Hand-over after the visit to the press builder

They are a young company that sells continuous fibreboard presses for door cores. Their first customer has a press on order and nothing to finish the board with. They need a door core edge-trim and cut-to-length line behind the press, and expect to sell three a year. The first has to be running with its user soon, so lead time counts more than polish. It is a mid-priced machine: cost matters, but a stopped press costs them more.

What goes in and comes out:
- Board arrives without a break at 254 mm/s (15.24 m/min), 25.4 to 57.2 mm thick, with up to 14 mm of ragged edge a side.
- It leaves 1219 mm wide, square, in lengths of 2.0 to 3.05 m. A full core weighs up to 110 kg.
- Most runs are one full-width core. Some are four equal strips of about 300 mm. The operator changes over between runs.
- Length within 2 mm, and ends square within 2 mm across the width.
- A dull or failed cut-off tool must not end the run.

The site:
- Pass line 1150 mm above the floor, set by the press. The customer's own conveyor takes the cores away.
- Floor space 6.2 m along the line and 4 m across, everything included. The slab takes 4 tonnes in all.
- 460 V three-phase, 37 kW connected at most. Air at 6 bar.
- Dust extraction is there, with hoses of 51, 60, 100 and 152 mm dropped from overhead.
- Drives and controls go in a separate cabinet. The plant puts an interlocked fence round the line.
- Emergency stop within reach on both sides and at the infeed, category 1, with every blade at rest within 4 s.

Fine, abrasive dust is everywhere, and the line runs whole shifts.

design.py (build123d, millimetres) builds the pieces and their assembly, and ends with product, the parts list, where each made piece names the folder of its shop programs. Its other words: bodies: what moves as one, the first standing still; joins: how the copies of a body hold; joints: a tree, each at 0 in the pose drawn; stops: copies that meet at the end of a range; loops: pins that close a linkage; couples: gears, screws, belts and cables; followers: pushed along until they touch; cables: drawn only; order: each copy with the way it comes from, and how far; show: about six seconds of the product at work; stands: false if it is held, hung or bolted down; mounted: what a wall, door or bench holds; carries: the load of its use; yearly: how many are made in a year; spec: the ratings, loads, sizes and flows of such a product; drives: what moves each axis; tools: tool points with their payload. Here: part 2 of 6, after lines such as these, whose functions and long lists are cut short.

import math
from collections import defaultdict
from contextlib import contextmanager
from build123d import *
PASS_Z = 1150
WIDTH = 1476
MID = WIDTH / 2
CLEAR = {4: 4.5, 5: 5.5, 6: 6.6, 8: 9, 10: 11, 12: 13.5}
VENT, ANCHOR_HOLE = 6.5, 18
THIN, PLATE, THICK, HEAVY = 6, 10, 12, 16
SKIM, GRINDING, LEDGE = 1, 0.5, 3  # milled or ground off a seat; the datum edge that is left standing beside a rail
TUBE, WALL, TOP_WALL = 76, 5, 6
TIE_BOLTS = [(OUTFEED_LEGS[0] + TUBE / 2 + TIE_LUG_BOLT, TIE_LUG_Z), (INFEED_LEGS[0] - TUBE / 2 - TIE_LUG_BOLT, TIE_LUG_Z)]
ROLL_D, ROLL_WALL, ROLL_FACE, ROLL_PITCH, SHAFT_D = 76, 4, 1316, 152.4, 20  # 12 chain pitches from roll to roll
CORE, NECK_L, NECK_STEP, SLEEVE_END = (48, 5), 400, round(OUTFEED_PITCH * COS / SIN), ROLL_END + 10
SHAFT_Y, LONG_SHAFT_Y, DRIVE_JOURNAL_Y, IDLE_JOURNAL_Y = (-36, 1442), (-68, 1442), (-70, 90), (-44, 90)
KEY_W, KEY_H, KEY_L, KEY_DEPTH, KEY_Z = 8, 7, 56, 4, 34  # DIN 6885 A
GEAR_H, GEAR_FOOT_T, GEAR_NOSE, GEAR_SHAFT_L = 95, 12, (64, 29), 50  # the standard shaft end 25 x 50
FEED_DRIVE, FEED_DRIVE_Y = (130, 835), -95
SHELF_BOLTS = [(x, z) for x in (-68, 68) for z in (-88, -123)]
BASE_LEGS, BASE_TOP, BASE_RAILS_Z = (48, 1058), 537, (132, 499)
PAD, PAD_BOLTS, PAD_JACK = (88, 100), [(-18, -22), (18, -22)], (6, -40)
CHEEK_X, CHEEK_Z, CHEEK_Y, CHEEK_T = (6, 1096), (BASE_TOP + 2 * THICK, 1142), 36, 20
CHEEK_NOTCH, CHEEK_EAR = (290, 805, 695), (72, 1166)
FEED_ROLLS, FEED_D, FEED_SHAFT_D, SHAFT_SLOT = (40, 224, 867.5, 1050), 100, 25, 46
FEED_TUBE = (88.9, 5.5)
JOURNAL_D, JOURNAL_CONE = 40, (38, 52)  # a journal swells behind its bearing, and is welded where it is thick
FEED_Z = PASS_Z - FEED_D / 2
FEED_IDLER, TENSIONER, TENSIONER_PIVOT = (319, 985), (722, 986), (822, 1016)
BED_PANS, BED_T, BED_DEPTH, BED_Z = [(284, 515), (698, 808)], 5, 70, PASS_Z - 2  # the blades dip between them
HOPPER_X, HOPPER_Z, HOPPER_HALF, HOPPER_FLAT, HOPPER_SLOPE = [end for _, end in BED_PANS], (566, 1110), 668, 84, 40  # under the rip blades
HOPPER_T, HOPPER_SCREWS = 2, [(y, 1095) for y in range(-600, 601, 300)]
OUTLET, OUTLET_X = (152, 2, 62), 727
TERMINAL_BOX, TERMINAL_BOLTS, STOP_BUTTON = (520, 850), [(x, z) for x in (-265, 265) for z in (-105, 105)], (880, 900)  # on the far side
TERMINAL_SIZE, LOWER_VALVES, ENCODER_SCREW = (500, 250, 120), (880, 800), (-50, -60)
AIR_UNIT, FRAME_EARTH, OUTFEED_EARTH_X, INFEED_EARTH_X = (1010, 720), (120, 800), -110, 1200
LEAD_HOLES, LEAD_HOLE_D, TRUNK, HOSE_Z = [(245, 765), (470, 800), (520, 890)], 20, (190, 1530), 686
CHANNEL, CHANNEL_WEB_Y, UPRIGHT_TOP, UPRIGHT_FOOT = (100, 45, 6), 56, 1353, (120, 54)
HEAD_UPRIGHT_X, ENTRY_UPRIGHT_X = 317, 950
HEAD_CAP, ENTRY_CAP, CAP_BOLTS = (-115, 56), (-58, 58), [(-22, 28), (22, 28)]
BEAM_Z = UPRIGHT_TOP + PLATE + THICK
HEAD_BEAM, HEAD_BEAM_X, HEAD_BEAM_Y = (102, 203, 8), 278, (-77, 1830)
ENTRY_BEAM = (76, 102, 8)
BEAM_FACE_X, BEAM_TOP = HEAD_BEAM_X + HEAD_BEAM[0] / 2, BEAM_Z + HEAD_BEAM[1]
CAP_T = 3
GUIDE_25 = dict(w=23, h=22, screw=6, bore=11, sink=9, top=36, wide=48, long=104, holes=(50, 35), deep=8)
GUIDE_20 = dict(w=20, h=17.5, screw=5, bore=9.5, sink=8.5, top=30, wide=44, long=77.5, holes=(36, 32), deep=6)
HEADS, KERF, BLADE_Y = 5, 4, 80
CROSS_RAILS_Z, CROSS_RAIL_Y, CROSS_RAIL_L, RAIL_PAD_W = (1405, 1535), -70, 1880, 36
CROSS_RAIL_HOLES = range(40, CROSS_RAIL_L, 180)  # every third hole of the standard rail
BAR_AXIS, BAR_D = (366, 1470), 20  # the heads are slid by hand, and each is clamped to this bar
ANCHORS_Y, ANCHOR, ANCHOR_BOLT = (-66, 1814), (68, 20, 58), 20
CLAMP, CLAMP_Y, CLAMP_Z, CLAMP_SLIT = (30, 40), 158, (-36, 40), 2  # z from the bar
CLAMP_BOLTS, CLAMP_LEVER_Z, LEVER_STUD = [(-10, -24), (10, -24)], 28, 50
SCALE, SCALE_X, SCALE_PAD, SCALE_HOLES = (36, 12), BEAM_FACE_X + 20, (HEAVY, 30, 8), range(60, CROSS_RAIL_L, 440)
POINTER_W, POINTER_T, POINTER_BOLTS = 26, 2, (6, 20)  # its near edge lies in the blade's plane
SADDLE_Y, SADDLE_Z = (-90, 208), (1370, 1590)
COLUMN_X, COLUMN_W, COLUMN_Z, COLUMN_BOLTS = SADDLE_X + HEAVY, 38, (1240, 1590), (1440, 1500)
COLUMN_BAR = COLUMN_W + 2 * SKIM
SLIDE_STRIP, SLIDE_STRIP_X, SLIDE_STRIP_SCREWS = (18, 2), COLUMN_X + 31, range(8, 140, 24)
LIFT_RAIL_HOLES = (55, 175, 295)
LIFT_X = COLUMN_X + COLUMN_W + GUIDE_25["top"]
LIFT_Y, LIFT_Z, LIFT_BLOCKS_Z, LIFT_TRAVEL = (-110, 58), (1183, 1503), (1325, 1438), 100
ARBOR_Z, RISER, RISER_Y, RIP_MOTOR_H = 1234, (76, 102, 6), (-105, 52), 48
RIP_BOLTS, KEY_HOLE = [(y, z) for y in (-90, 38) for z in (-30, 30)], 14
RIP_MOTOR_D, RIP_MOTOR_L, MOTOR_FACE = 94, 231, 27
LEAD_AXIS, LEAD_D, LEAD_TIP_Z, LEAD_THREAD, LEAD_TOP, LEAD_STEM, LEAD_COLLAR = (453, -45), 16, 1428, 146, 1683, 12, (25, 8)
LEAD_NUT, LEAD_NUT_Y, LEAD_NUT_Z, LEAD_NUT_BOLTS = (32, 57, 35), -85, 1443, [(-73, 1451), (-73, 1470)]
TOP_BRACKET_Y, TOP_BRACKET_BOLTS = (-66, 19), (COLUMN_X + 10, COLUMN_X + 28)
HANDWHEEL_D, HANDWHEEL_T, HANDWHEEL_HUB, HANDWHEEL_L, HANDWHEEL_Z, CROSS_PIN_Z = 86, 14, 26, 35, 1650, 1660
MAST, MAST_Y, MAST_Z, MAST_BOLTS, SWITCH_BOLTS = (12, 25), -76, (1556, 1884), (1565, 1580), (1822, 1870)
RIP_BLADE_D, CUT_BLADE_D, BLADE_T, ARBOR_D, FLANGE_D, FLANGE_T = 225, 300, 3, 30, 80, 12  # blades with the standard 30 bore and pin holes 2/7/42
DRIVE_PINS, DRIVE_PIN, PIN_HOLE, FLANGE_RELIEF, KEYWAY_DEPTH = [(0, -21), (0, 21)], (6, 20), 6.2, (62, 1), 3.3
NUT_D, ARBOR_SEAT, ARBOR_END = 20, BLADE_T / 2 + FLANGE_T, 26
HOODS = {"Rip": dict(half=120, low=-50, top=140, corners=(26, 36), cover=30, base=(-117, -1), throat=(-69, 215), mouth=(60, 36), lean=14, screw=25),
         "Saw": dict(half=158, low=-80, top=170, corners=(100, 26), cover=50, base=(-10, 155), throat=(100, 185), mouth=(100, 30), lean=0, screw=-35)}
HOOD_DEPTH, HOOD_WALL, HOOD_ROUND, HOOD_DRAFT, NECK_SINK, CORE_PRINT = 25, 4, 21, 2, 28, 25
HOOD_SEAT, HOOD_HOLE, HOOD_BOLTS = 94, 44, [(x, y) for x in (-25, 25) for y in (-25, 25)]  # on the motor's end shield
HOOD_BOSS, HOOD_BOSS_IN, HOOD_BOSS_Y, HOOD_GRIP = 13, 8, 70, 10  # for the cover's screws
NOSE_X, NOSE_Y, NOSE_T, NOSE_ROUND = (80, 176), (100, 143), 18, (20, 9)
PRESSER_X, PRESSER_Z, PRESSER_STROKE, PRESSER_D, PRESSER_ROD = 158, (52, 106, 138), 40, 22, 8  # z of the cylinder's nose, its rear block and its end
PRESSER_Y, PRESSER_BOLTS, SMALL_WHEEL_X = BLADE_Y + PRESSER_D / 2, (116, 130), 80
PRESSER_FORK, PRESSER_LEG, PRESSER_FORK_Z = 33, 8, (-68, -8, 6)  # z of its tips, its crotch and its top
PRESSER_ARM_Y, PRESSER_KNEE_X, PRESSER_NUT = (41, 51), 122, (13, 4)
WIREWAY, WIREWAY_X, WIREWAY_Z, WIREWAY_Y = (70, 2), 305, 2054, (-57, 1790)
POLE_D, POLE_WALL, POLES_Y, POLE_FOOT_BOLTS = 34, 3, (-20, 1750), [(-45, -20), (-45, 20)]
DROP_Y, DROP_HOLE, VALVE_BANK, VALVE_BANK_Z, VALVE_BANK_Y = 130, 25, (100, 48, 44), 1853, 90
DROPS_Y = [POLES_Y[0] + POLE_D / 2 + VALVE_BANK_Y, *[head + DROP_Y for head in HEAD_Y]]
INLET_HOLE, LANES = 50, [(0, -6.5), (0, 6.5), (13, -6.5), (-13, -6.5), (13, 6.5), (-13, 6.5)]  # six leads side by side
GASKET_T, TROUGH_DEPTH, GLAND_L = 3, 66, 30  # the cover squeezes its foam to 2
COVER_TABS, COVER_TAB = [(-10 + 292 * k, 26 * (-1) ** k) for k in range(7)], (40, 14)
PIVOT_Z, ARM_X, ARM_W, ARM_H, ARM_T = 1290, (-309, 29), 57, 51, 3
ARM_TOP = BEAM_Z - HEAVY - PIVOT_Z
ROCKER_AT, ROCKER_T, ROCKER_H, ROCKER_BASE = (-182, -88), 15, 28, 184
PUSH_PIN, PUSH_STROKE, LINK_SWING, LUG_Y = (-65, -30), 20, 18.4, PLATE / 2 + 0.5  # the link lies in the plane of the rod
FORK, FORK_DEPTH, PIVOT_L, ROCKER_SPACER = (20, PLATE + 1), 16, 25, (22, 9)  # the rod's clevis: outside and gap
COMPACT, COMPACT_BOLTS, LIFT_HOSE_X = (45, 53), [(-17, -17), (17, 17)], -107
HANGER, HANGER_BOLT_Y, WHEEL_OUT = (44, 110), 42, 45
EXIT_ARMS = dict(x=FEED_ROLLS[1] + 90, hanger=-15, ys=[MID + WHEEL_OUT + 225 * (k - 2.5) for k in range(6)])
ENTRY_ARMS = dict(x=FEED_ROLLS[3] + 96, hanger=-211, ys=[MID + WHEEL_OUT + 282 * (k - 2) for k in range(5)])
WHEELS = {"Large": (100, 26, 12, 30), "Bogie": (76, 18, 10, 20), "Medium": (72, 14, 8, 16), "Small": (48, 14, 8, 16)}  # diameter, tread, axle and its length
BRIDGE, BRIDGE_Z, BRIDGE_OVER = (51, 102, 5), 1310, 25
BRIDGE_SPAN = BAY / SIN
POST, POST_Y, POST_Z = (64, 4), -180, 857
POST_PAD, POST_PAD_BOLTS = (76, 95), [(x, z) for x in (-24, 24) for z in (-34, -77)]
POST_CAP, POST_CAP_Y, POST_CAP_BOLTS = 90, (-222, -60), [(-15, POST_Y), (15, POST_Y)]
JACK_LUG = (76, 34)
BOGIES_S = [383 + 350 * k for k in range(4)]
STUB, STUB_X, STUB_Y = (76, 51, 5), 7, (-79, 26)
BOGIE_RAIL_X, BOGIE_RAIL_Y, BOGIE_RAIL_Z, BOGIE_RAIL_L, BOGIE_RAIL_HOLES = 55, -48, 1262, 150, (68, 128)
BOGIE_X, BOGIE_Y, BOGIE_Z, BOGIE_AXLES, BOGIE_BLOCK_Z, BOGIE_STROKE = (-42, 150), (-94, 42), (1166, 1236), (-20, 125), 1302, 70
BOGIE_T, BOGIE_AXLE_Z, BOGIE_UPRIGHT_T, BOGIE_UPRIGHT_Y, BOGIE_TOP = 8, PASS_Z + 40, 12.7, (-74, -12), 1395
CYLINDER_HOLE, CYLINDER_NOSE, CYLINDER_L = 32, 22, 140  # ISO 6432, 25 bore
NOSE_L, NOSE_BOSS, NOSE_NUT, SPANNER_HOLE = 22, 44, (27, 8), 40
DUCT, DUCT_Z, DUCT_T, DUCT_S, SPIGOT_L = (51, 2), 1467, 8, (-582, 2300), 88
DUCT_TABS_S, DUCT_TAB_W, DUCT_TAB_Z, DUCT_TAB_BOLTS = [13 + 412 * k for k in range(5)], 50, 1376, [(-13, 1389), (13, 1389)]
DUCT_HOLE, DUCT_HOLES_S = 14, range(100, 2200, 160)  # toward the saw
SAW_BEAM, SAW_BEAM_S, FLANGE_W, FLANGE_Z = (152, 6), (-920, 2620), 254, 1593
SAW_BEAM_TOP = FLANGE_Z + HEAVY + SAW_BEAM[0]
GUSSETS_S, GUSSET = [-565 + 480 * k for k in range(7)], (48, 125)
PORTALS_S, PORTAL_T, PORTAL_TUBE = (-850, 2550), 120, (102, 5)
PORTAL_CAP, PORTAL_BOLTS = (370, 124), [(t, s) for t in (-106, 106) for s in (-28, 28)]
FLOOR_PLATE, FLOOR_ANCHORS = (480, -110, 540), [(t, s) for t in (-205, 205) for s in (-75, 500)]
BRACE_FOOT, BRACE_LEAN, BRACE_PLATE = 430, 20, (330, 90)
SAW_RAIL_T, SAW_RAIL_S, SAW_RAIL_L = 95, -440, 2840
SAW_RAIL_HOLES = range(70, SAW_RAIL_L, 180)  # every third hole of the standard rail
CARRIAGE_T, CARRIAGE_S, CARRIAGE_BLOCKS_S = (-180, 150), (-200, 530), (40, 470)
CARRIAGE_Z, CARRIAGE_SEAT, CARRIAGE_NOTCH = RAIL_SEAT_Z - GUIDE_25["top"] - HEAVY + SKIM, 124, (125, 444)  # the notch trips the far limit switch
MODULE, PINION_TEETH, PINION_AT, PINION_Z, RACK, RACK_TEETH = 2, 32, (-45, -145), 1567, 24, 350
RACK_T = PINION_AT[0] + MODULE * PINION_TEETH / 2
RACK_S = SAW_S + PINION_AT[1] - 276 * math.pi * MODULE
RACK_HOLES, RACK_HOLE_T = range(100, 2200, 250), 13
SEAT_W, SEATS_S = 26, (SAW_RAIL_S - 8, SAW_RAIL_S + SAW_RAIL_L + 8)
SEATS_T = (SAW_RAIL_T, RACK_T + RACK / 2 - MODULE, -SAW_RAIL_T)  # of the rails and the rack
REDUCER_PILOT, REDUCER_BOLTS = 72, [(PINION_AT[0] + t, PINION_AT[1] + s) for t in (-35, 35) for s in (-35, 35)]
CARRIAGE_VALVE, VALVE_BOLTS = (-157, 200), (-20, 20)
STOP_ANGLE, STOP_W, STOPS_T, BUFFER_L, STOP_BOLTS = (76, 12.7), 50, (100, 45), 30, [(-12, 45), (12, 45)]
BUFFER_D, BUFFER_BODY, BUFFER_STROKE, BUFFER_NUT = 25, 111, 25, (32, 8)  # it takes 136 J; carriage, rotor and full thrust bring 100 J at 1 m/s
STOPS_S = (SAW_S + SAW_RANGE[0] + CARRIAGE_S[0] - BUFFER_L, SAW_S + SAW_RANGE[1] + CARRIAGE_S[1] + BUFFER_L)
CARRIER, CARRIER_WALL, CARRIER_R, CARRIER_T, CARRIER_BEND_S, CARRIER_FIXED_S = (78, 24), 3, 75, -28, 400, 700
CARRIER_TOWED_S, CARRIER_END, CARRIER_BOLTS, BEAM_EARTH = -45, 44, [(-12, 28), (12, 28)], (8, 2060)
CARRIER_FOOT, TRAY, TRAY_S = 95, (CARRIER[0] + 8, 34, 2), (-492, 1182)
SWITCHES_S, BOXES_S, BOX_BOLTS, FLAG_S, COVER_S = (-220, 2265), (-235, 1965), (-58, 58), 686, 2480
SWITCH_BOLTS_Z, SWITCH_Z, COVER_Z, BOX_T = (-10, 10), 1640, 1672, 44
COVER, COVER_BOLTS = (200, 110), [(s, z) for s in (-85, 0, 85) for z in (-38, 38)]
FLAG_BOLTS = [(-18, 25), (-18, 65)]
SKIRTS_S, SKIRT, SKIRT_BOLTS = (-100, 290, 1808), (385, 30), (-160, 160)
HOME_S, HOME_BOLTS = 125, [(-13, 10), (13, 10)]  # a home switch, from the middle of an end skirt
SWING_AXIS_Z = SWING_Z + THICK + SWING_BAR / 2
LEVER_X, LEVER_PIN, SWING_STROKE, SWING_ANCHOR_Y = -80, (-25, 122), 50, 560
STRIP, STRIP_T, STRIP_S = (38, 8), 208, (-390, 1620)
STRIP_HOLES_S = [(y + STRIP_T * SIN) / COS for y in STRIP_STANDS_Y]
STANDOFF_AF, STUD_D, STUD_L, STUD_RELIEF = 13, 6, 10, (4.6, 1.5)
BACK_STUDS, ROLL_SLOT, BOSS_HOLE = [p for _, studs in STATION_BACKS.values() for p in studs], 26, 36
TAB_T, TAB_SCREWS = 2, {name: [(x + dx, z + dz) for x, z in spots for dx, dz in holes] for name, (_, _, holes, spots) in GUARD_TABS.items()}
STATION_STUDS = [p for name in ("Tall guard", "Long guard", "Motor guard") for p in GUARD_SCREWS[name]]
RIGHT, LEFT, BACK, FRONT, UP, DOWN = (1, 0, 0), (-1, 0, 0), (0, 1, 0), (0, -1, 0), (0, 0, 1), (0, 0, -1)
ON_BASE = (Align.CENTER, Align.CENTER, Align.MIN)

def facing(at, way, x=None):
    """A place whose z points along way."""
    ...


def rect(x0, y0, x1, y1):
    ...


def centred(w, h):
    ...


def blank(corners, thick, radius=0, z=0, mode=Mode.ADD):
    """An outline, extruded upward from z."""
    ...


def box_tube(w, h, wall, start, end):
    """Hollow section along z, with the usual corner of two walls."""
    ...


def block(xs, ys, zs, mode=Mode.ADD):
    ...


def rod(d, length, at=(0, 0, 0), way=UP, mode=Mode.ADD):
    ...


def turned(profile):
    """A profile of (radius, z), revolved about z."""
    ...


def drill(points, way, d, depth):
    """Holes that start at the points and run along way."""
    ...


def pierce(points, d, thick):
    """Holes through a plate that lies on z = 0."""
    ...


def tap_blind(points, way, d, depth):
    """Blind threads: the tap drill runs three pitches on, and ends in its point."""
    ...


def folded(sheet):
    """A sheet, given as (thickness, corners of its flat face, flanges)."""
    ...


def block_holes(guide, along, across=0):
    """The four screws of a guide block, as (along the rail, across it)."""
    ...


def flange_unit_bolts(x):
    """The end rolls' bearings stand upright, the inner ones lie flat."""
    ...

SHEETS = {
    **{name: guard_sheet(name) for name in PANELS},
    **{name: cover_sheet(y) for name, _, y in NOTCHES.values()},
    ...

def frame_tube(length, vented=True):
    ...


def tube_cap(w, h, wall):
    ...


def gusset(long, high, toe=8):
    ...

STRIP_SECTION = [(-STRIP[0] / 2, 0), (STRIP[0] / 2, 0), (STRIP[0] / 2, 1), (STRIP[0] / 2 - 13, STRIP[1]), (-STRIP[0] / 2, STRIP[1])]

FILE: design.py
def make_lifting_strip():
    """It lies 2 under the pass line, just behind the blade's path, and carries nothing until its bevel picks up a drooping cut end or trim."""
    with BuildPart() as strip:
        blank(STRIP_SECTION, STRIP_S[1] - STRIP_S[0])
        with Locations([facing((0, STRIP[1], STRIP_S[1] - s), BACK) for s in STRIP_HOLES_S]):
            CounterSinkHole(CLEAR[5] / 2, 5.6, counter_sink_angle=90)
    return strip.part


# ---------------------------------------------------------------- rolls
def round_tube(d, wall, length):
    with BuildPart() as tube:
        rod(d, length)
        rod(d - 2 * wall, length, mode=Mode.SUBTRACT)
    return tube.part


def make_roll_tube():
    return round_tube(ROLL_D, ROLL_WALL, ROLL_FACE - 2 * THIN)


def make_feed_roll_tube():
    return round_tube(*FEED_TUBE, ROLL_FACE)


def roll_disc(tube, shaft, thick):
    """Welded against the tube's end in a centring jig; it stands back 2 for the fillet."""
    with BuildPart() as disc:
        rod(round(tube) - 4, thick)
        pierce([(0, 0)], shaft + 0.3, thick)
        pierce([(round((tube + shaft) / 4), 0)], VENT, thick)
    return disc.part


def make_roll_disc():
    return roll_disc(ROLL_D, SHAFT_D, THIN)


def make_feed_roll_disc():
    return roll_disc(FEED_TUBE[0], JOURNAL_D, HEAVY)


def make_roll_core():
    with BuildPart() as core:
        add(round_tube(*CORE, ROLL_FACE - 2 * THIN))
        drill([(0, -CORE[0] / 2, ROLL_FACE / 2 - THIN)], BACK, VENT, CORE[0] / 2)
    return core.part


def make_core_disc():
    with BuildPart() as disc:
        rod(CORE[0] - 4, THIN)
        pierce([(0, 0)], SHAFT_D + 0.3, THIN)
    return disc.part


def make_sleeve_ring():
    with BuildPart() as ring:
        rod(ROLL_D - 4, CAP_T)
        pierce([(0, 0)], CORE[0] + 0.3, CAP_T)
        pierce([((ROLL_D - 4 + CORE[0]) / 4, 0)], 4, CAP_T)  # vent
    return ring.part


def sleeve_length(k):
    return MID + NECK_STEP * k - NECK_L / 2 - SLEEVE_END - 2 * CAP_T


def make_short_sleeve():
    return round_tube(ROLL_D, ROLL_WALL, sleeve_length(-1))


def make_middle_sleeve():
    return round_tube(ROLL_D, ROLL_WALL, sleeve_length(0))


def make_long_sleeve():
    return round_tube(ROLL_D, ROLL_WALL, sleeve_length(1))


def make_full_sleeve():
    return round_tube(ROLL_D, ROLL_WALL, sleeve_length(2))


def bright_shaft(d, ends):
    with BuildPart() as shaft:
        rod(d, ends[1] - ends[0])
        chamfer(shaft.edges().filter_by(GeomType.CIRCLE), 1)
    return shaft.part


def make_roll_shaft():
    return bright_shaft(SHAFT_D, SHAFT_Y)


def make_long_roll_shaft():
    return bright_shaft(SHAFT_D, LONG_SHAFT_Y)


def journal_profile(ends):
    (start, end), small, big = ends, FEED_SHAFT_D / 2, JOURNAL_D / 2
    return [(small - 1, 0), (small, 1), (small, JOURNAL_CONE[0] - start), (big, JOURNAL_CONE[1] - start), (big, end - start - 1), (big - 1, end - start)]


def journal(ends):
    with BuildPart() as shaft:
        turned([(0, 0), *journal_profile(ends), (0, ends[1] - ends[0])])
    return shaft.part


def make_idle_journal():
    return journal(IDLE_JOURNAL_Y)


def make_drive_journal():
    with BuildPart() as shaft:
        add(journal(DRIVE_JOURNAL_Y))
        with BuildSketch(Plane.YZ.offset(FEED_SHAFT_D / 2 - KEY_DEPTH)):
            with Locations((0, KEY_Z)):
                SlotOverall(KEY_L, KEY_W, rotation=90)
        extrude(amount=KEY_H, mode=Mode.SUBTRACT)
    return shaft.part


# ---------------------------------------------------------------- station frame
def make_base_leg():
    return frame_tube(BASE_TOP - THICK, vented=False)


def make_base_rail():
    return frame_tube(BASE_LEGS[1] - BASE_LEGS[0] - TUBE)


def make_frame_tie():
    return frame_tube(WIDTH - 2 * (CHEEK_Y + CHEEK_T))


def bolting_pad(hole):
    with BuildPart() as pad:
        blank(centred(*PAD), THICK, 3)
        pierce(PAD_BOLTS, hole, THICK)
    return pad.part


def make_base_pad():
    return bolting_pad(12)


def make_frame_pad():
    with BuildPart() as pad:
        add(bolting_pad(CLEAR[12]))
        pierce([PAD_JACK], 10, THICK)  # its screw lifts the frame for shimming
    return pad.part


def side_plate(holes):
    """x and y from its lower left corner."""
    def local(points):
        return [(x - CHEEK_X[0], z - CHEEK_Z[0]) for x, z in points]
    (x0, x1), (z0, z1), (n0, n1, notch), (ear, ear_top) = CHEEK_X, CHEEK_Z, CHEEK_NOTCH, CHEEK_EAR
    with BuildPart() as plate:
        with BuildSketch() as outline:
            Polygon(local([(x0, z0), (n0, z0), (n0, notch), (n1, notch), (n1, z0), (x1, z0), (x1, ear_top), (x1 - ear, ear_top), (x1 - ear, z1),
                           (x0 + ear, z1), (x0 + ear, ear_top), (x0, ear_top)]), align=None)
            fillet(outline.vertices().filter_by_position(Axis.X, n0 - x0, n1 - x0), 15)
            for spot, way in zip(local([(x, FEED_Z) for x in FEED_ROLLS]), (180, 90, 90, 0)):  # the rolls go in by open slots
                with Locations(Location(spot, way) * Pos(50, 0)):
                    SlotCenterToCenter(100, SHAFT_SLOT, mode=Mode.SUBTRACT)
        extrude(amount=CHEEK_T)
        pierce(local([p for x in FEED_ROLLS for p in flange_unit_bolts(x)]), 14, CHEEK_T)
        pierce(local(TIE_BOLTS), 8, CHEEK_T)
        for d, points in holes.items():
            pierce(local(points), d, CHEEK_T)
    return plate.part


def make_drive_side_plate():
    return side_plate({10: [(FEED_DRIVE[0] + x, FEED_DRIVE[1] - GEAR_H + z) for x, z in SHELF_BOLTS], CLEAR[10]: [TENSIONER_PIVOT],
                       STUD_D: STATION_STUDS + BACK_STUDS, LEAD_HOLE_D: LEAD_HOLES[:1], 5: [p for points in TAB_SCREWS.values() for p in points]})


def make_far_side_plate():
    return side_plate({6: [FRAME_EARTH, *[(TERMINAL_BOX[0] + x, TERMINAL_BOX[1] + z) for x, z in TERMINAL_BOLTS]], LEAD_HOLE_D: LEAD_HOLES[1:],
                       5: [(FEED_ROLLS[2] + ENCODER_SCREW[0], FEED_Z + ENCODER_SCREW[1]),
                           *[(x + bolt, z) for x, z in (STOP_BUTTON, LOWER_VALVES, AIR_UNIT) for bolt in BOX_BOLTS]]})


def sheet_piece(name):
    with BuildPart() as piece:
        folded(SHEETS[name])
    return piece.part


def bed(name, xs):
    """The hopper hangs on its flange toward the infeed."""
    with BuildPart() as pan:
        folded(SHEETS[name])
        drill([(MID - CHEEK_Y - CHEEK_T + y, xs[1] - xs[0], BED_Z - z) for y, z in HOPPER_SCREWS], FRONT, 5, BED_T)
    return pan.part


def make_exit_bed():
    return bed("Exit bed", BED_PANS[0])


def make_entry_bed():
    return bed("Entry bed", BED_PANS[1])


def make_hopper_side():
    """y runs up from the floor; the edge stands 3 beyond it, for a fillet weld."""
    low, top = HOPPER_Z
    half = [(HOPPER_FLAT + 2, -3), (HOPPER_HALF, round((HOPPER_HALF - HOPPER_FLAT - 2) * math.tan(math.radians(HOPPER_SLOPE))) - 3), (HOPPER_HALF, top - low)]
    with BuildPart() as sheet:
        blank(half + [(-x, y) for x, y in reversed(half)], HOPPER_T, 4)
        pierce([(y, z - low) for y, z in HOPPER_SCREWS], CLEAR[5], HOPPER_T)
    return sheet.part


def make_hopper_floor():
    with BuildPart() as floor:
        folded(SHEETS["Hopper floor"])
        pierce([(0, 0)], OUTLET[0] - 2 * OUTLET[1], HOPPER_T)
    return floor.part


def make_hopper_outlet():
    """Takes the plant's 152 mm (6 in) extraction hose."""
    return round_tube(*OUTLET)


def make_upright():
    w, h, wall = CHANNEL
    with BuildPart() as upright:
        blank([(-w / 2, 0), (w / 2, 0), (w / 2, h), (w / 2 - wall, h), (w / 2 - wall, wall), (wall - w / 2, wall), (wall - w / 2, h), (-w / 2, h)],
              UPRIGHT_TOP - CHEEK_Z[1] - THICK)
    return upright.part


def make_upright_foot():
    with BuildPart() as foot:
        blank(rect(-UPRIGHT_FOOT[0] / 2, 0, UPRIGHT_FOOT[0] / 2, UPRIGHT_FOOT[1]), THICK, 3)
    return foot.part


def cap_plate(xs, hole, thick):
    """y runs outward from the back of the channel."""
    with BuildPart() as cap:
        blank(rect(xs[0], -14, xs[1], CHANNEL_WEB_Y), thick, 3)
        pierce(CAP_BOLTS, hole, thick)
    return cap.part


def make_head_upright_cap():
    return cap_plate(HEAD_CAP, CLEAR[10], PLATE)


def make_head_beam_foot():
    return cap_plate(HEAD_CAP, 10, THICK)


def make_entry_upright_cap():
    return cap_plate(ENTRY_CAP, CLEAR[10], PLATE)


def make_entry_beam_foot():
    return cap_plate(ENTRY_CAP, 10, THICK)


def hanger_holes(arms, beam_x, start):
    """Where the hold-down arms bolt on, across and along a beam whose x points toward the exit."""
    return [(beam_x - arms["x"] - arms["hanger"], y + way * HANGER_BOLT_Y - start) for y in arms["ys"] for way in (-1, 1)]


def make_head_beam():
    (w, h, wall), start = HEAD_BEAM, HEAD_BEAM_Y[0]
    with BuildPart() as beam:
        box_tube(w, h, wall, 0, HEAD_BEAM_Y[1] - start)
        drill([(x, -h / 2, z) for x, z in hanger_holes(EXIT_ARMS, HEAD_BEAM_X, start)], BACK, 8, wall)
        drill([(-w / 2, BAR_AXIS[1] + way * ANCHOR_BOLT - BEAM_Z - h / 2, y - start) for y in ANCHORS_Y for way in (-1, 1)], RIGHT, 8, wall)
        drill([(HEAD_BEAM_X - WIREWAY_X - x, h / 2, pole + y - start) for pole in POLES_Y for x, y in POLE_FOOT_BOLTS], FRONT, 8, wall)
    return beam.part


def make_head_beam_cap():
    return tube_cap(*HEAD_BEAM)


def make_entry_beam():
    w, h, wall = ENTRY_BEAM
    with BuildPart() as beam:
        box_tube(w, h, wall, 0, WIDTH)
        drill([(x, -h / 2, z) for x, z in hanger_holes(ENTRY_ARMS, ENTRY_UPRIGHT_X, 0)], BACK, 8, wall)
    return beam.part


def make_entry_beam_cap():
    return tube_cap(*ENTRY_BEAM)


def make_rail_pad():
    """Both pads are milled in one setting on the welded beam; the rail is pressed down on the ledge."""
    with BuildPart() as pad:
        blank(centred(RAIL_PAD_W, HEAVY), CROSS_RAIL_L)
        block((-RAIL_PAD_W / 2, -GUIDE_25["w"] / 2), (0, HEAVY / 2 + LEDGE), (0, CROSS_RAIL_L))
        drill([(0, HEAVY / 2, z) for z in CROSS_RAIL_HOLES], FRONT, 6, HEAVY)
    return pad.part


def make_scale_pad():
    with BuildPart() as pad:
        blank(centred(*SCALE_PAD[:2]), SCALE_PAD[2])
        pierce([(0, 0)], 5, SCALE_PAD[2])
    return pad.part


def make_scale_bar():
    """x points toward the beam."""
    with BuildPart() as bar:
        blank(centred(*SCALE), CROSS_RAIL_L)
        drill([(SCALE_X - BEAM_FACE_X - HEAVY / 2, SCALE[1] / 2, z) for z in SCALE_HOLES], FRONT, CLEAR[5], SCALE[1])
    return bar.part


def make_screw_anchor():
    """Holds an end of the clamp bar, and stops the outer saddle."""
    long, thick, high = ANCHOR
    with BuildPart() as anchor:
        blank(centred(thick, high), long)
        drill([(-thick / 2, 0, BAR_AXIS[0] - BEAM_FACE_X)], RIGHT, CLEAR[10], thick)
        pierce([(0, -ANCHOR_BOLT), (0, ANCHOR_BOLT)], CLEAR[8], long)
    return anchor.part


def make_wireway():
    """A trough that opens toward the heads; y is up."""
    size, wall = WIREWAY
    with BuildPart() as way:
        folded(SHEETS["Wireway"])
        for d, places in ((DROP_HOLE, DROPS_Y), (VENT, POLES_Y)):
            drill([(y, -size / 2, size / 2) for y in places], BACK, d, wall)
    return way.part


def make_cover_tab():
    with BuildPart() as tab:
        blank(centred(*COVER_TAB), PLATE)
        pierce([(0, 0)], 5, PLATE)
    return tab.part


def wireway_lid(thick):
    size, wall = WIREWAY
    with BuildPart() as cover:
        blank(rect(WIREWAY_Y[0] - wall, -size / 2, WIREWAY_Y[1] + wall, size / 2), thick, 1)
        pierce(COVER_TABS, CLEAR[5], thick)
    return cover.part


def make_wireway_cover():
    return wireway_lid(WIREWAY[1])


def make_wireway_gasket():
    return wireway_lid(GASKET_T)


def make_wireway_cap():
    """Its +x edge is flush with the trough's, for the gasket."""
    size, wall = WIREWAY
    with BuildPart() as cap:
        blank(rect(0.5 - size / 2, 0.5 - size / 2, TROUGH_DEPTH - size / 2, size / 2 - 0.5), wall)
    return cap.part


def make_wireway_inlet_cap():
    with BuildPart() as cap:
        add(make_wireway_cap())
        pierce([(0, 0)], INLET_HOLE, WIREWAY[1])
    return cap.part


def make_pole():
    return round_tube(POLE_D, POLE_WALL, WIREWAY_Z - WIREWAY[0] / 2 - BEAM_TOP - PLATE)


def make_pole_foot():
    with BuildPart() as foot:
        blank(rect(-62, -36, 24, 36), PLATE, 3)
        pierce(POLE_FOOT_BOLTS, CLEAR[8], PLATE)
    return foot.part


def make_valve_bracket():
    with BuildPart() as bracket:
        blank(rect(0, -24, 170, 24), THIN)
        pierce([(VALVE_BANK_Y + y, 0) for y in BOX_BOLTS], 5, THIN)
    return bracket.part


# ---------------------------------------------------------------- rip head; plates have x across the line and y up from the arbor
def on_head(points):
    return [(y, z - ARBOR_Z) for y, z in points]


SADDLE_BOLTS = [p for z in CROSS_RAILS_Z for p in block_holes(GUIDE_25, 0, z)]


def make_saddle():
    """Saddle, column, lift plate and riser are milled on the faces that line the blade up with the feed."""
    with BuildPart() as saddle:
        blank(on_head(rect(SADDLE_Y[0], SADDLE_Z[0], SADDLE_Y[1], SADDLE_Z[1])), HEAVY, 4)
        pierce(on_head(SADDLE_BOLTS + [(MAST_Y, z) for z in MAST_BOLTS]), CLEAR[6], HEAVY)
        pierce(on_head([(0, z) for z in COLUMN_BOLTS]), CLEAR[10], HEAVY)
        pierce(on_head([(CLAMP_Y + y, BAR_AXIS[1] + z) for y, z in [*CLAMP_BOLTS, (0, CLAMP_LEVER_Z)]]), CLEAR[8], HEAVY)
        tap_blind([(BLADE_Y + y, SADDLE_Z[1] - ARBOR_Z, HEAVY / 2) for y in POINTER_BOLTS], FRONT, 4, 10)
    return saddle.part


def make_clamp_block():
    """The bar runs along y. The lever draws the slit shut with 4 kN, and the block then holds 2 kN along the bar."""
    (deep, wide), (low, top) = CLAMP, CLAMP_Z
    with BuildPart() as clamp:
        blank(centred(deep, wide), top - low, z=low)
        drill([(0, -wide / 2, 0)], BACK, BAR_D, wide)
        drill([(-deep / 2, y, z) for y, z in [*CLAMP_BOLTS, (0, CLAMP_LEVER_Z)]], RIGHT, 8, deep)
        drill([(0, 0, CLAMP_LEVER_Z)], RIGHT, CLEAR[8], deep)
        block((-CLAMP_SLIT / 2, CLAMP_SLIT / 2), (-wide / 2, wide / 2), (0, top), Mode.SUBTRACT)
    return clamp.part


def make_pointer():
    with BuildPart() as pointer:
        folded(SHEETS["Pointer"])
        pierce([(0, y) for y in POINTER_BOLTS], CLEAR[4], POINTER_T)
    return pointer.part


def make_slide_strip():
    """Keeps chips out from under the lift's blocks."""
    wide, thick = SLIDE_STRIP
    with BuildPart() as strip:
        blank(rect(-wide / 2 + 2, 0, wide / 2 + 2, SLIDE_STRIP_SCREWS[-1] + SLIDE_STRIP_SCREWS[0]), thick, 1)
        pierce([(0, z) for z in SLIDE_STRIP_SCREWS], CLEAR[4], thick)
    return strip.part


def make_head_column():
    half, length = COLUMN_W / 2, COLUMN_Z[1] - COLUMN_Z[0]
    with BuildPart() as column:
        blank(centred(COLUMN_W, COLUMN_BAR), length)
        tap_blind([(SLIDE_STRIP_X - COLUMN_X - half, -COLUMN_BAR / 2, z) for z in SLIDE_STRIP_SCREWS], BACK, 4, 10)
        tap_blind([(half, 0, z) for z in LIFT_RAIL_HOLES], LEFT, 6, 14)
        tap_blind([(-half, 0, z - COLUMN_Z[0]) for z in COLUMN_BOLTS], RIGHT, 10, 17)
        tap_blind([(x - COLUMN_X - half, 0, length) for x in TOP_BRACKET_BOLTS], DOWN, 6, 15)
    return column.part


def make_top_bracket():
    """x and y from the lead screw."""
    x, y = LEAD_AXIS
    with BuildPart() as bracket:
        blank(rect(COLUMN_X - x, TOP_BRACKET_Y[0] - y, LIFT_X - x - 1, TOP_BRACKET_Y[1] - y), THICK, 5)
        pierce([(bolt - x, -y) for bolt in TOP_BRACKET_BOLTS], CLEAR[6], THICK)
        pierce([(0, 0)], 22, THICK)
    return bracket.part


LEAD_SEAT = COLUMN_Z[1] + THICK + 3.1 - LEAD_TIP_Z  # the bush's flange, and 0.1 of end play
LEAD_L = LEAD_TOP - LEAD_TIP_Z
LEAD_PROFILE = [(LEAD_D / 2 - 1.5, 0), (LEAD_D / 2, 1.5), (LEAD_D / 2, LEAD_SEAT), (LEAD_COLLAR[0] / 2, LEAD_SEAT), (LEAD_COLLAR[0] / 2, LEAD_SEAT + LEAD_COLLAR[1]),
                (LEAD_STEM / 2 - 0.02, LEAD_SEAT + LEAD_COLLAR[1]), (LEAD_STEM / 2 - 0.02, LEAD_L - 1), (LEAD_STEM / 2 - 1, LEAD_L)]


def make_lead_screw():
    with BuildPart() as screw:
        turned([(0, 0), *LEAD_PROFILE, (0, LEAD_L)])
        drill([(0, -LEAD_STEM, CROSS_PIN_Z - LEAD_TIP_Z)], BACK, 4, 2 * LEAD_STEM)
    return screw.part


HANDWHEEL_PROFILE = [(HANDWHEEL_HUB / 2 - 1, 0), (HANDWHEEL_HUB / 2, 1), (HANDWHEEL_HUB / 2, HANDWHEEL_L - HANDWHEEL_T - 3), (HANDWHEEL_HUB / 2 + 3, HANDWHEEL_L - HANDWHEEL_T),
                     (HANDWHEEL_D / 2 - 3, HANDWHEEL_L - HANDWHEEL_T), (HANDWHEEL_D / 2, HANDWHEEL_L - HANDWHEEL_T + 3), (HANDWHEEL_D / 2, HANDWHEEL_L - 3),
                     (HANDWHEEL_D / 2 - 3, HANDWHEEL_L)]


def make_handwheel():
    with BuildPart() as wheel:
        turned([(LEAD_STEM / 2, 0), *HANDWHEEL_PROFILE, (LEAD_STEM / 2, HANDWHEEL_L)])
        drill([(0, -HANDWHEEL_HUB, CROSS_PIN_Z - HANDWHEEL_Z)], BACK, 4, 2 * HANDWHEEL_HUB)
    return wheel.part


def make_lead_nut():
    """x and y from the middle of the block."""
    w, long, high = LEAD_NUT
    x, y = LIFT_X - w / 2, LEAD_NUT_Y + long / 2
    with BuildPart() as nut:
        blank(centred(w, long), high)
        pierce([(LEAD_AXIS[0] - x, LEAD_AXIS[1] - y)], LEAD_D, high)
        tap_blind([(w / 2, bolt - y, z - LEAD_NUT_Z) for bolt, z in LEAD_NUT_BOLTS], LEFT, 6, 15)
        drill([(-w / 2, LEAD_AXIS[1] - y, high / 2)], RIGHT, 6, w / 2)  # for the lock screw
    return nut.part


LIFT_BLOCK_BOLTS = [(y, z) for at in LIFT_BLOCKS_Z for z, y in block_holes(GUIDE_25, at)]


def make_lift_plate():
    with BuildPart() as plate:
        blank(on_head(rect(LIFT_Y[0], LIFT_Z[0], LIFT_Y[1], LIFT_Z[1])), THICK, 4)
        pierce(on_head(LIFT_BLOCK_BOLTS + LEAD_NUT_BOLTS), CLEAR[6], THICK)
        pierce(RIP_BOLTS, KEY_HOLE, THICK)
    return plate.part


def make_motor_riser():
    """The motor's screws pass the back wall, and clamp the front one."""
    with BuildPart() as riser:
        box_tube(*RISER, *RISER_Y)
        split(bisect_by=Plane.YZ.offset(SKIM - RISER[0] / 2))
        drill([(-RISER[0] / 2, z, y) for y, z in RIP_BOLTS], RIGHT, CLEAR[8], RISER[2])
        drill([(RISER[0] / 2, z, y) for y, z in RIP_BOLTS], LEFT, KEY_HOLE, RISER[2])
    return riser.part


FLANGE_PROFILE = [(FLANGE_D / 2 - 0.5, 0), (FLANGE_D / 2, 0.5), (FLANGE_D / 2, FLANGE_T - 3), (FLANGE_D / 2 - 9, FLANGE_T)]


def saw_collar(bore, pin_hole):
    """Relieved, so that its rim clamps the blade."""
    turned([(bore / 2, 0), *FLANGE_PROFILE, (bore / 2, FLANGE_T)])
    pierce([(0, 0)], *FLANGE_RELIEF)
    pierce(DRIVE_PINS, pin_hole, FLANGE_T)


def make_blade_flange():
    """Keyed to the arbor. Its two pins drive the blade and the outer flange, so braking puts no torque on the nut."""
    with BuildPart() as flange:
        saw_collar(ARBOR_D, DRIVE_PIN[0])
        block((0, ARBOR_D / 2 + KEYWAY_DEPTH), (-KEY_W / 2, KEY_W / 2), (0, FLANGE_T), Mode.SUBTRACT)
    return flange.part


def make_outer_flange():
    with BuildPart() as flange:
        saw_collar(NUT_D, PIN_HOLE)
    return flange.part


def hood_screws(hood):
    return [(hood["screw"], hood["top"] - HOOD_BOSS_IN), *[(way * (hood["half"] - HOOD_BOSS_IN), HOOD_BOSS_Y) for way in (-1, 1)]]


def hood_throat(hood):
    """The plane in which the neck has become round; its normal points out of the mouth."""
    return Plane(Location(hood["throat"], -hood["lean"]) * Rot(-90, 0, 0))


def hood_form(hood, deep, wall):
    """Half of a hood, on z = 0: its outside, or the room inside a wall, which runs on past the skirt and the mouth."""
    half, (start, end), (mouth, long), throat = hood["half"] - wall, hood["base"], hood["mouth"], hood_throat(hood)
    past = CORE_PRINT if wall else 0
    base = Plane(((start + end) / 2, hood["top"] - NECK_SINK - wall, 0), x_dir=RIGHT, z_dir=BACK)
    with BuildPart() as form:
        with BuildSketch() as outline:
            Polygon(rect(-half, hood["low"] - past, half, hood["top"] - wall), align=None)
            for way, radius in zip((-1, 1), hood["corners"]):
                fillet(outline.vertices().sort_by_distance((way * half, hood["top"], 0))[0], radius - wall)
        extrude(amount=deep - wall, taper=HOOD_DRAFT)
        fillet(form.faces().sort_by(Axis.Z)[-1].edges().sort_by(Axis.Y)[1:], HOOD_ROUND - wall)
        for plane, wide, high in ((base, (end - start) / 2, deep - 2 - wall / 2), (throat, mouth / 2, mouth / 2), (throat.offset(long + past + HOOD_WALL), mouth / 2, mouth / 2)):
            with BuildSketch(plane):
                with BuildLine():
                    arch = EllipticalCenterArc((0, 0), wide - wall, high - wall, start_angle=180, arc_size=180)
                    Line(arch @ 1, arch @ 0)
                make_face()
        loft(ruled=True)
        split(bisect_by=Plane(throat.location * Location((0, 0, long + past), (HOOD_DRAFT, 0, 0))), keep=Keep.BOTTOM)
    return form.part


def drafted_bosses(points, d, z, height, taper=HOOD_DRAFT, mode=Mode.ADD):
    """They taper from z over their height."""
    with BuildSketch(Plane.XY.offset(z)) as feet, Locations(points):
        Circle(d / 2)
    extrude(feet.sketch, height, taper=taper, mode=mode)


def hood_room(kind, deep):
    """For blade and chips; it leaves the screws' bosses standing."""
    with BuildPart() as room:
        add(hood_form(HOODS[kind], deep, HOOD_WALL))
        with Locations(hood_screws(HOODS[kind])):
            Cone(HOOD_BOSS / 2, HOOD_BOSS / 2 + deep * math.tan(math.radians(HOOD_DRAFT)), deep, align=ON_BASE, mode=Mode.SUBTRACT)
    return room.part


def hood_nose():
    with BuildPart() as nose:
        with BuildSketch(), Locations((NOSE_X[0], NOSE_Y[0])):
            RectangleRounded(NOSE_X[1] - NOSE_X[0], NOSE_Y[1] - NOSE_Y[0], NOSE_ROUND[0], align=Align.MIN)
        extrude(amount=NOSE_T, taper=HOOD_DRAFT)
        fillet(nose.faces().sort_by(Axis.Z)[-1].edges(), NOSE_ROUND[1])
    return nose.part


def hood_outside(kind):
    with BuildPart() as form:
        add(hood_form(HOODS[kind], HOOD_DEPTH, 0))
        drafted_bosses([(0, 0)], HOOD_SEAT, HOOD_DEPTH, MOTOR_FACE - HOOD_DEPTH, 55)
        if kind == "Rip":
            add(hood_nose())
        drafted_bosses([(0, 0)], HOOD_HOLE, MOTOR_FACE, -PLATE, mode=Mode.SUBTRACT)
    return form.part


def hood_body(kind):
    with BuildPart() as shell:
        add(hood_outside(kind))
        add(hood_room(kind, HOOD_DEPTH), mode=Mode.SUBTRACT)
        pierce(HOOD_BOLTS, CLEAR[6], MOTOR_FACE)
        tap_blind([(x, y, 0) for x, y in hood_screws(HOODS[kind])], UP, 5, HOOD_GRIP + 1.5)
    return shell.part


def cover_outside(kind):
    hood = HOODS[kind]
    with BuildPart() as form:
        add(hood_form(hood, hood["cover"], 0))
        drafted_bosses(hood_screws(hood), HOOD_BOSS, hood["cover"] - HOOD_ROUND, HOOD_ROUND)
    return form.part


def hood_cover(kind):
    """Comes off for a change of blade."""
    deep = HOODS[kind]["cover"]
    with BuildPart() as shell:
        add(cover_outside(kind))
        add(hood_room(kind, deep), mode=Mode.SUBTRACT)
        pierce(hood_screws(HOODS[kind]), CLEAR[5], deep)
        mirror(about=Plane.XY, mode=Mode.REPLACE)
    return shell.part

def make_rip_hood():
    """Its mouth takes the plant's 60 mm extraction hose, and its nose carries the presser."""
    with BuildPart() as shell:
        add(hood_body("Rip"))
        tap_blind([(PRESSER_X, y, 0) for y in PRESSER_BOLTS], UP, 4, 10)
    return shell.part


def make_rip_hood_cover():
    return hood_cover("Rip")


PRESSER_AXLES = {size: PASS_Z + WHEELS[size][0] / 2 - ARBOR_Z for size in ("Small", "Medium")}


def make_presser_fork():
    """x from the rod."""
    (tip, crotch, top), out, inside = PRESSER_FORK_Z, PRESSER_FORK / 2, PRESSER_FORK / 2 - PRESSER_LEG
    with BuildPart() as fork:
        blank([(out, top), (-out, top), (-out, tip), (-inside, tip), (-inside, crotch), (inside, crotch), (inside, tip), (out, tip)], HEAVY, 2)
        drill([(0, top, HEAVY / 2)], FRONT, PRESSER_ROD, top - crotch)
        drill([(-out, PRESSER_AXLES["Medium"], HEAVY / 2)], RIGHT, WHEELS["Medium"][2], PRESSER_LEG)
        drill([(out, PRESSER_AXLES["Medium"], HEAVY / 2)], LEFT, 6, PRESSER_LEG)
    return fork.part


def make_presser_arm():
    """Leads from the fork round the hood's corner to the small wheel; x from the arbor, y from the head."""
    (near, far), root, leg, tail = PRESSER_ARM_Y, PRESSER_X - HEAVY / 2, PRESSER_Y - PRESSER_FORK / 2, SMALL_WHEEL_X - THICK
    with BuildPart() as arm:
        blank([(tail, near), (PRESSER_KNEE_X + THIN, near), (root, leg - 3), (root, leg + THIN), (root - THIN, leg + THIN), (PRESSER_KNEE_X, far), (tail, far)], HEAVY, 1)
        drill([(SMALL_WHEEL_X, near, PRESSER_AXLES["Small"] - PRESSER_FORK_Z[0])], BACK, 6, far - near)
    return arm.part


def make_switch_mast():
    with BuildPart() as mast:
        blank(centred(*MAST), MAST_Z[1] - MAST_Z[0])
        drill([(MAST[0] / 2, 0, z - MAST_Z[0]) for z in MAST_BOLTS], LEFT, 6, MAST[0])
        drill([(MAST[0] / 2, 0, z - MAST_Z[0]) for z in SWITCH_BOLTS], LEFT, CLEAR[4], MAST[0])
    return mast.part


# ---------------------------------------------------------------- station hold-down
def make_hold_down_arm():
    with BuildPart() as arm:
        folded(SHEETS["Hold-down arm"])
        pierce([(PUSH_PIN[0] + x, -y) for x, y in COMPACT_BOLTS], CLEAR[6], ARM_T)
        pierce([(PUSH_PIN[0], 0), (LIFT_HOSE_X, 0)], 14, ARM_T)  # for the hoses
    return arm.part


def make_arm_hanger():
    with BuildPart() as hanger:
        blank(centred(*HANGER), HEAVY, 3)
        pierce([(0, -HANGER_BOLT_Y), (0, HANGER_BOLT_Y)], CLEAR[8], HEAVY)
    return hanger.part


def make_pivot_lug():
    with BuildPart() as lug:
        blank(rect(-20, 0, 20, ARM_TOP - ARM_T), PLATE)
        rod(40, PLATE)
        pierce([(0, 0)], 10, PLATE)
    return lug.part


def make_trailing_link():
    (x, z), (pin_x, pin_z) = ROCKER_AT, PUSH_PIN
    with BuildPart() as link:
        blank([(20, 20), (-20, 20), (-30, pin_z + 11), (pin_x - 20, pin_z + 11), (x - 16, z + 10), (x - 16, z - 16), (x + 12, z - 16), (pin_x - 10, pin_z - 16), (20, -26)],
              PLATE, 6)
        pierce([(0, 0)], 18, PLATE)
        pierce([ROCKER_AT], 10, PLATE)
        with BuildSketch():
            with Locations((pin_x + 3.5, pin_z)):
                SlotCenterToCenter(9, 8.3)
        extrude(amount=PLATE, mode=Mode.SUBTRACT)
    return link.part


PIVOT_BUSH_PROFILE = [(8.5, 0), (9.045, 1), (9.045, 10.3), (22, 10.3), (22, PIVOT_L - 1.4), (21, PIVOT_L - 0.4)]  # 0.09 tight, and captive under the screw's head
PIVOT_BORE = 12.1


def make_pivot_bush():
    with BuildPart() as bush:
        turned([(PIVOT_BORE / 2, 0), *PIVOT_BUSH_PROFILE, (PIVOT_BORE / 2, PIVOT_BUSH_PROFILE[-1][1])])
    return bush.part


def make_rocker():
    with BuildPart() as rocker:
        with BuildSketch():
            SlotCenterToCenter(ROCKER_BASE, ROCKER_H)
        extrude(amount=ROCKER_T)
        pierce([(0, 0)], PIVOT_BORE, ROCKER_T)
        pierce([(-ROCKER_BASE / 2, 0), (ROCKER_BASE / 2, 0)], 10, ROCKER_T)
    return rocker.part


# ---------------------------------------------------------------- hold-down bridge
def post_plate(hole):
    with BuildPart() as plate:
        blank(rect(-POST_PAD[0] / 2, -POST_PAD[1], POST_PAD[0] / 2, 0), THICK, 2)
        pierce(POST_PAD_BOLTS, hole, THICK)
    return plate.part


def make_post_pad():
    return post_plate(10)


def make_post_back():
    return post_plate(CLEAR[10])


def make_jack_lug():
    with BuildPart() as lug:
        blank(rect(-JACK_LUG[0] / 2, -JACK_LUG[1], JACK_LUG[0] / 2, 0), PLATE)
        pierce([(0, -1.5 * THICK)], 10, PLATE)
    return lug.part


def make_post_shelf():
    with BuildPart() as shelf:
        blank(rect(-POST_PAD[0] / 2, -POST_PAD[0] / 2, POST_PAD[0] / 2, -POST_Y - 2 * THICK), PLATE, 2)
        pierce([(0, 0)], ANCHOR_HOLE, PLATE)
    return shelf.part


def make_post_gusset():
    return gusset(-POST_Y - 3 * THICK, POST_PAD[1] - PLATE)


def make_post():
    with BuildPart() as post:
        box_tube(POST[0], *POST, 0, BRIDGE_Z - 2 * PLATE - POST_Z)
    return post.part


def post_cap(hole):
    with BuildPart() as cap:
        blank(rect(-POST_CAP / 2, POST_CAP_Y[0] - POST_Y, POST_CAP / 2, POST_CAP_Y[1] - POST_Y), PLATE, 3)
        pierce([(x, y - POST_Y) for x, y in POST_CAP_BOLTS], hole, PLATE)
    return cap.part


def make_post_cap():
    return post_cap(10)


def make_bridge_foot():
    return post_cap(CLEAR[10])


def make_bridge_tube():
    """x points toward the exit."""
    w, h, wall = BRIDGE
    with BuildPart() as tube:
        box_tube(w, h, wall, -BRIDGE_OVER, BRIDGE_SPAN + BRIDGE_OVER)
        drill([(0, h / 2, s) for s in BOGIES_S], FRONT, CYLINDER_HOLE, h)
        drill([(-w / 2, z - BRIDGE_Z - h / 2, tab + s) for tab in DUCT_TABS_S for s, z in DUCT_TAB_BOLTS], RIGHT, 5, wall)
    return tube.part


def make_bridge_cap():
    return tube_cap(*BRIDGE)


def make_cylinder_stub():
    w, h, wall = STUB
    with BuildPart() as stub:
        box_tube(w, h, wall, *STUB_Y)
        drill([(STUB_X, h / 2, 0)], FRONT, CYLINDER_HOLE, wall)
        drill([(STUB_X, -h / 2, 0)], BACK, SPANNER_HOLE, wall)
    return stub.part


def make_nose_boss():
    """Spans the stub. The cylinder is turned until its lower port faces the stub's open end, and its nut is then tightened from below."""
    with BuildPart() as boss:
        blank(centred(STUB[0] - 2 * STUB[2], NOSE_BOSS), PLATE)
        pierce([(-STUB_X, 0)], CYLINDER_NOSE + 0.5, PLATE)
    return boss.part


def make_rail_plate():
    """x and y from the foot of its rail."""
    with BuildPart() as plate:
        blank(rect(-28, 6, 28, BOGIE_RAIL_L), PLATE, 2)
        pierce([(0, z) for z in BOGIE_RAIL_HOLES], 5, PLATE)
    return plate.part


def make_bogie_channel():
    with BuildPart() as channel:
        folded(SHEETS["Bogie channel"])
        pierce([(0, 0)], CLEAR[12], BOGIE_T)  # the rod finds its own line before its nuts are tightened
        drill([(x, BOGIE_Y[0], BOGIE_AXLE_Z - BOGIE_Z[0]) for x in BOGIE_AXLES], BACK, 8, BOGIE_Y[1] - BOGIE_Y[0])
    return channel.part


BOGIE_FLOOR = BOGIE_Z[0] + BOGIE_T
BOGIE_BOLTS = [(y, z) for z, y in block_holes(GUIDE_20, BOGIE_BLOCK_Z, BOGIE_RAIL_Y)]


def make_bogie_upright():
    with BuildPart() as upright:
        blank(rect(BOGIE_UPRIGHT_Y[0], 0, BOGIE_UPRIGHT_Y[1], BOGIE_TOP - BOGIE_FLOOR), BOGIE_UPRIGHT_T)
        pierce([(y, z - BOGIE_FLOOR) for y, z in BOGIE_BOLTS], CLEAR[5], BOGIE_UPRIGHT_T)
    return upright.part


def make_bogie_gusset():
    with BuildPart() as plate:
        blank([(0, 0), (0, 86), (-4, 86), (-28, 60), (-28, 0)], THIN)
    return plate.part


def make_dust_duct():
    """Draws off the fine dust that hangs over the cut; the chips leave by the saw's own hose. Its holes, at +x, add up to its section."""
    size, wall = DUCT
    with BuildPart() as duct:
        box_tube(size, size, wall, *DUCT_S)
        drill([(size / 2, 0, s) for s in DUCT_HOLES_S], LEFT, DUCT_HOLE, wall)
    return duct.part


def make_duct_cap():
    return tube_cap(DUCT[0], *DUCT)


def make_duct_collar():
    with BuildPart() as collar:
        blank(centred(DUCT[0] + 2, DUCT[0] + 2), CAP_T, 5)
        pierce([(0, 0)], DUCT[0] - 6, CAP_T)
    return collar.part


def make_duct_spigot():
    return round_tube(*DUCT, SPIGOT_L)


def make_duct_tab():
    with BuildPart() as tab:
        blank(rect(-DUCT_TAB_W / 2, 0, DUCT_TAB_W / 2, DUCT_Z - DUCT[0] / 2 - DUCT_TAB_Z), THIN, 2)
        pierce([(s, z - DUCT_TAB_Z) for s, z in DUCT_TAB_BOLTS], CLEAR[5], THIN)
    return tab.part


# ---------------------------------------------------------------- gantry
def make_floor_plate():
    w, back, front = FLOOR_PLATE
    with BuildPart() as plate:
        blank(rect(-w / 2, back, w / 2, front), THICK, 4)
        pierce(FLOOR_ANCHORS + [(way * PORTAL_T, s) for way in (-1, 1) for s in (0, BRACE_FOOT)], ANCHOR_HOLE, THICK)
    return plate.part


def make_portal_column():
    with BuildPart() as column:
        box_tube(PORTAL_TUBE[0], *PORTAL_TUBE, 0, FLANGE_Z - 2 * THICK)
    return column.part


BRACE_L = (BRACE_FOOT - PORTAL_TUBE[0] / 2 - TUBE / 2 / math.cos(math.radians(BRACE_LEAN))) / math.sin(math.radians(BRACE_LEAN))
BRACE_TOP = THICK + BRACE_L * math.cos(math.radians(BRACE_LEAN))


def make_portal_brace():
    """It leans toward +x."""
    with BuildPart() as brace:
        box_tube(TUBE, TUBE, WALL, -TUBE, BRACE_L + TUBE)
        for z, keep in ((0, Keep.TOP), (BRACE_L, Keep.BOTTOM)):
            split(bisect_by=Plane(Location((0, 0, z), (0, -BRACE_LEAN, 0))), keep=keep)
    return brace.part


def make_brace_plate():
    """Ties the heads of two braces to their columns"""
    with BuildPart() as plate:
        blank(rect(-BRACE_PLATE[0] / 2, 0, BRACE_PLATE[0] / 2, BRACE_PLATE[1]), PLATE, 3)
    return plate.part


def make_portal_cap():
    with BuildPart() as cap:
        blank(centred(*PORTAL_CAP), THICK, 4)
        pierce(PORTAL_BOLTS, 12, THICK)
    return cap.part


def make_saw_beam():
    """x points away from the blade's side."""
    size, wall = SAW_BEAM
    middle = SAW_BEAM_TOP - size / 2
    side = [(COVER_S + s, COVER_Z + z) for s, z in COVER_BOLTS] + [(FLAG_S + s, FLANGE_Z + HEAVY + 4 + z) for s, z in FLAG_BOLTS]
    with BuildPart() as beam:
        box_tube(size, size, wall, *SAW_BEAM_S)
        drill([(-size / 2, z - middle, s) for s, z in side], RIGHT, 5, wall)
        drill([(-size / 2, SWITCH_Z + z - middle, s) for s in SWITCHES_S for z in SWITCH_BOLTS_Z], RIGHT, 4, wall)
        drill([(-BOX_T, size / 2, box + s) for box in BOXES_S for s in BOX_BOLTS], FRONT, 5, wall)
        drill([(-CARRIER_T - t, size / 2, CARRIER_FIXED_S + s) for t, s in CARRIER_BOLTS], FRONT, 5, wall)
        drill([(-BEAM_EARTH[0], size / 2, BEAM_EARTH[1])], FRONT, 6, wall)
    return beam.part


def make_saw_beam_cap():
    return tube_cap(SAW_BEAM[0], *SAW_BEAM)


def make_beam_flange():
    """x points away from the blade's side. The seats are ground in one setting on the welded, straightened beam; one rail is set to a straightedge, the other to the carriage."""
    def through(points, d):
        drill([(-t, -HEAVY / 2, s) for t, s in points], BACK, d, HEAVY)
    with BuildPart() as flange:
        blank(centred(FLANGE_W, HEAVY), SAW_BEAM_S[1] - SAW_BEAM_S[0], z=SAW_BEAM_S[0])
        for t in SEATS_T:
            block((-t - SEAT_W / 2, SEAT_W / 2 - t), (-HEAVY / 2, GRINDING - HEAVY / 2), SEATS_S, Mode.SUBTRACT)
        through([(way * SAW_RAIL_T, SAW_RAIL_S + s) for way in (-1, 1) for s in SAW_RAIL_HOLES] + [(RACK_T + RACK_HOLE_T, RACK_S + s) for s in RACK_HOLES], 6)
        through([(at + t, stop + way * s) for at, stop, way in zip(STOPS_T, STOPS_S, (-1, 1)) for t, s in STOP_BOLTS], 8)
        through([(t, portal + s) for portal in PORTALS_S for t, s in PORTAL_BOLTS], CLEAR[12])
        tap_blind([(-FLANGE_W / 2, 0, skirt + s) for skirt in SKIRTS_S for s in SKIRT_BOLTS], RIGHT, 5, 11)
    return flange.part


def make_beam_gusset():
    return gusset(*GUSSET, toe=4)


def make_beam_cover():
    with BuildPart() as cover:
        blank(centred(*COVER), CAP_T, 3)
        pierce(COVER_BOLTS, CLEAR[5], CAP_T)
    return cover.part


def make_sensor_flag():
    with BuildPart() as flag:
        blank([(0, 0), (0, 88), (-79, 88), (-79, 58), (-36, 58), (-36, 0)], CAP_T, 3)
        pierce(FLAG_BOLTS, CLEAR[5], CAP_T)
    return flag.part


def make_rail_skirt():
    with BuildPart() as skirt:
        blank(centred(*SKIRT), CAP_T, 2)
        pierce([(s, -4) for s in SKIRT_BOLTS], CLEAR[5], CAP_T)
        pierce([(HOME_S + s, z) for s, z in HOME_BOLTS], 4, CAP_T)
    return skirt.part


def make_carrier_tray():
    with BuildPart() as tray:
        folded(SHEETS["Carrier tray"])
        pierce([(CARRIER_FIXED_S + s, t) for t, s in CARRIER_BOLTS], CLEAR[5], TRAY[2])
    return tray.part


BUFFER_DROP = FLANGE_Z - CARRIAGE_Z - HEAVY / 2


def make_stop_angle():
    """x runs along the beam, away from the carriage, and y down."""
    size, wall = STOP_ANGLE
    with BuildPart() as angle:
        blank([(0, 0), (size, 0), (size, wall), (wall, wall), (wall, size), (0, size)], STOP_W, z=-STOP_W / 2)
        drill([(s, 0, t) for t, s in STOP_BOLTS], BACK, CLEAR[8], wall)
        drill([(0, BUFFER_DROP, 0)], RIGHT, BUFFER_D, wall)
    return angle.part


# ---------------------------------------------------------------- saw carriage
CARRIAGE_BOLTS = [(t, s) for way in (-1, 1) for at in CARRIAGE_BLOCKS_S for s, t in block_holes(GUIDE_25, at, way * SAW_RAIL_T)]


def make_carriage_plate():
    (t0, t1), (s0, s1), (t, s) = CARRIAGE_T, CARRIAGE_S, CARRIAGE_NOTCH
    with BuildPart() as plate:
        blank([(t0, s0), (t1, s0), (t1, s), (t, s), (t, s1), (t0, s1)], HEAVY, 6)
        for at in CARRIAGE_BLOCKS_S:  # the blocks' seats are milled after welding
            block(CARRIAGE_T, (at - CARRIAGE_SEAT / 2, at + CARRIAGE_SEAT / 2), (HEAVY - SKIM, HEAVY), Mode.SUBTRACT)
        blank(rect(-50, -60, 50, 140), HEAVY, 20, mode=Mode.SUBTRACT)  # lightening window
        pierce(CARRIAGE_BOLTS + REDUCER_BOLTS, CLEAR[6], HEAVY)
        pierce([PINION_AT], REDUCER_PILOT + 0.5, HEAVY)
        pierce([(CARRIAGE_VALVE[0], CARRIAGE_VALVE[1] + s) for s in VALVE_BOLTS], 4, HEAVY)
    return plate.part


def make_swing_hanger():
    """x and y from the swing's axis."""
    top = CARRIAGE_Z - SWING_AXIS_Z
    with BuildPart() as hanger:
        blank([(-28, -28), (28, -28), (90, top), (25, top), (-28, 15)], HEAVY, 3)
        pierce([(0, 0)], 22, HEAVY)
    return hanger.part


def make_cylinder_lug():
    with BuildPart() as lug:
        blank(rect(-20, 0, 20, CARRIAGE_Z - SWING_AXIS_Z - LEVER_PIN[1]), HEAVY)
        rod(40, HEAVY)
        pierce([(0, 0)], 12, HEAVY)
    return lug.part
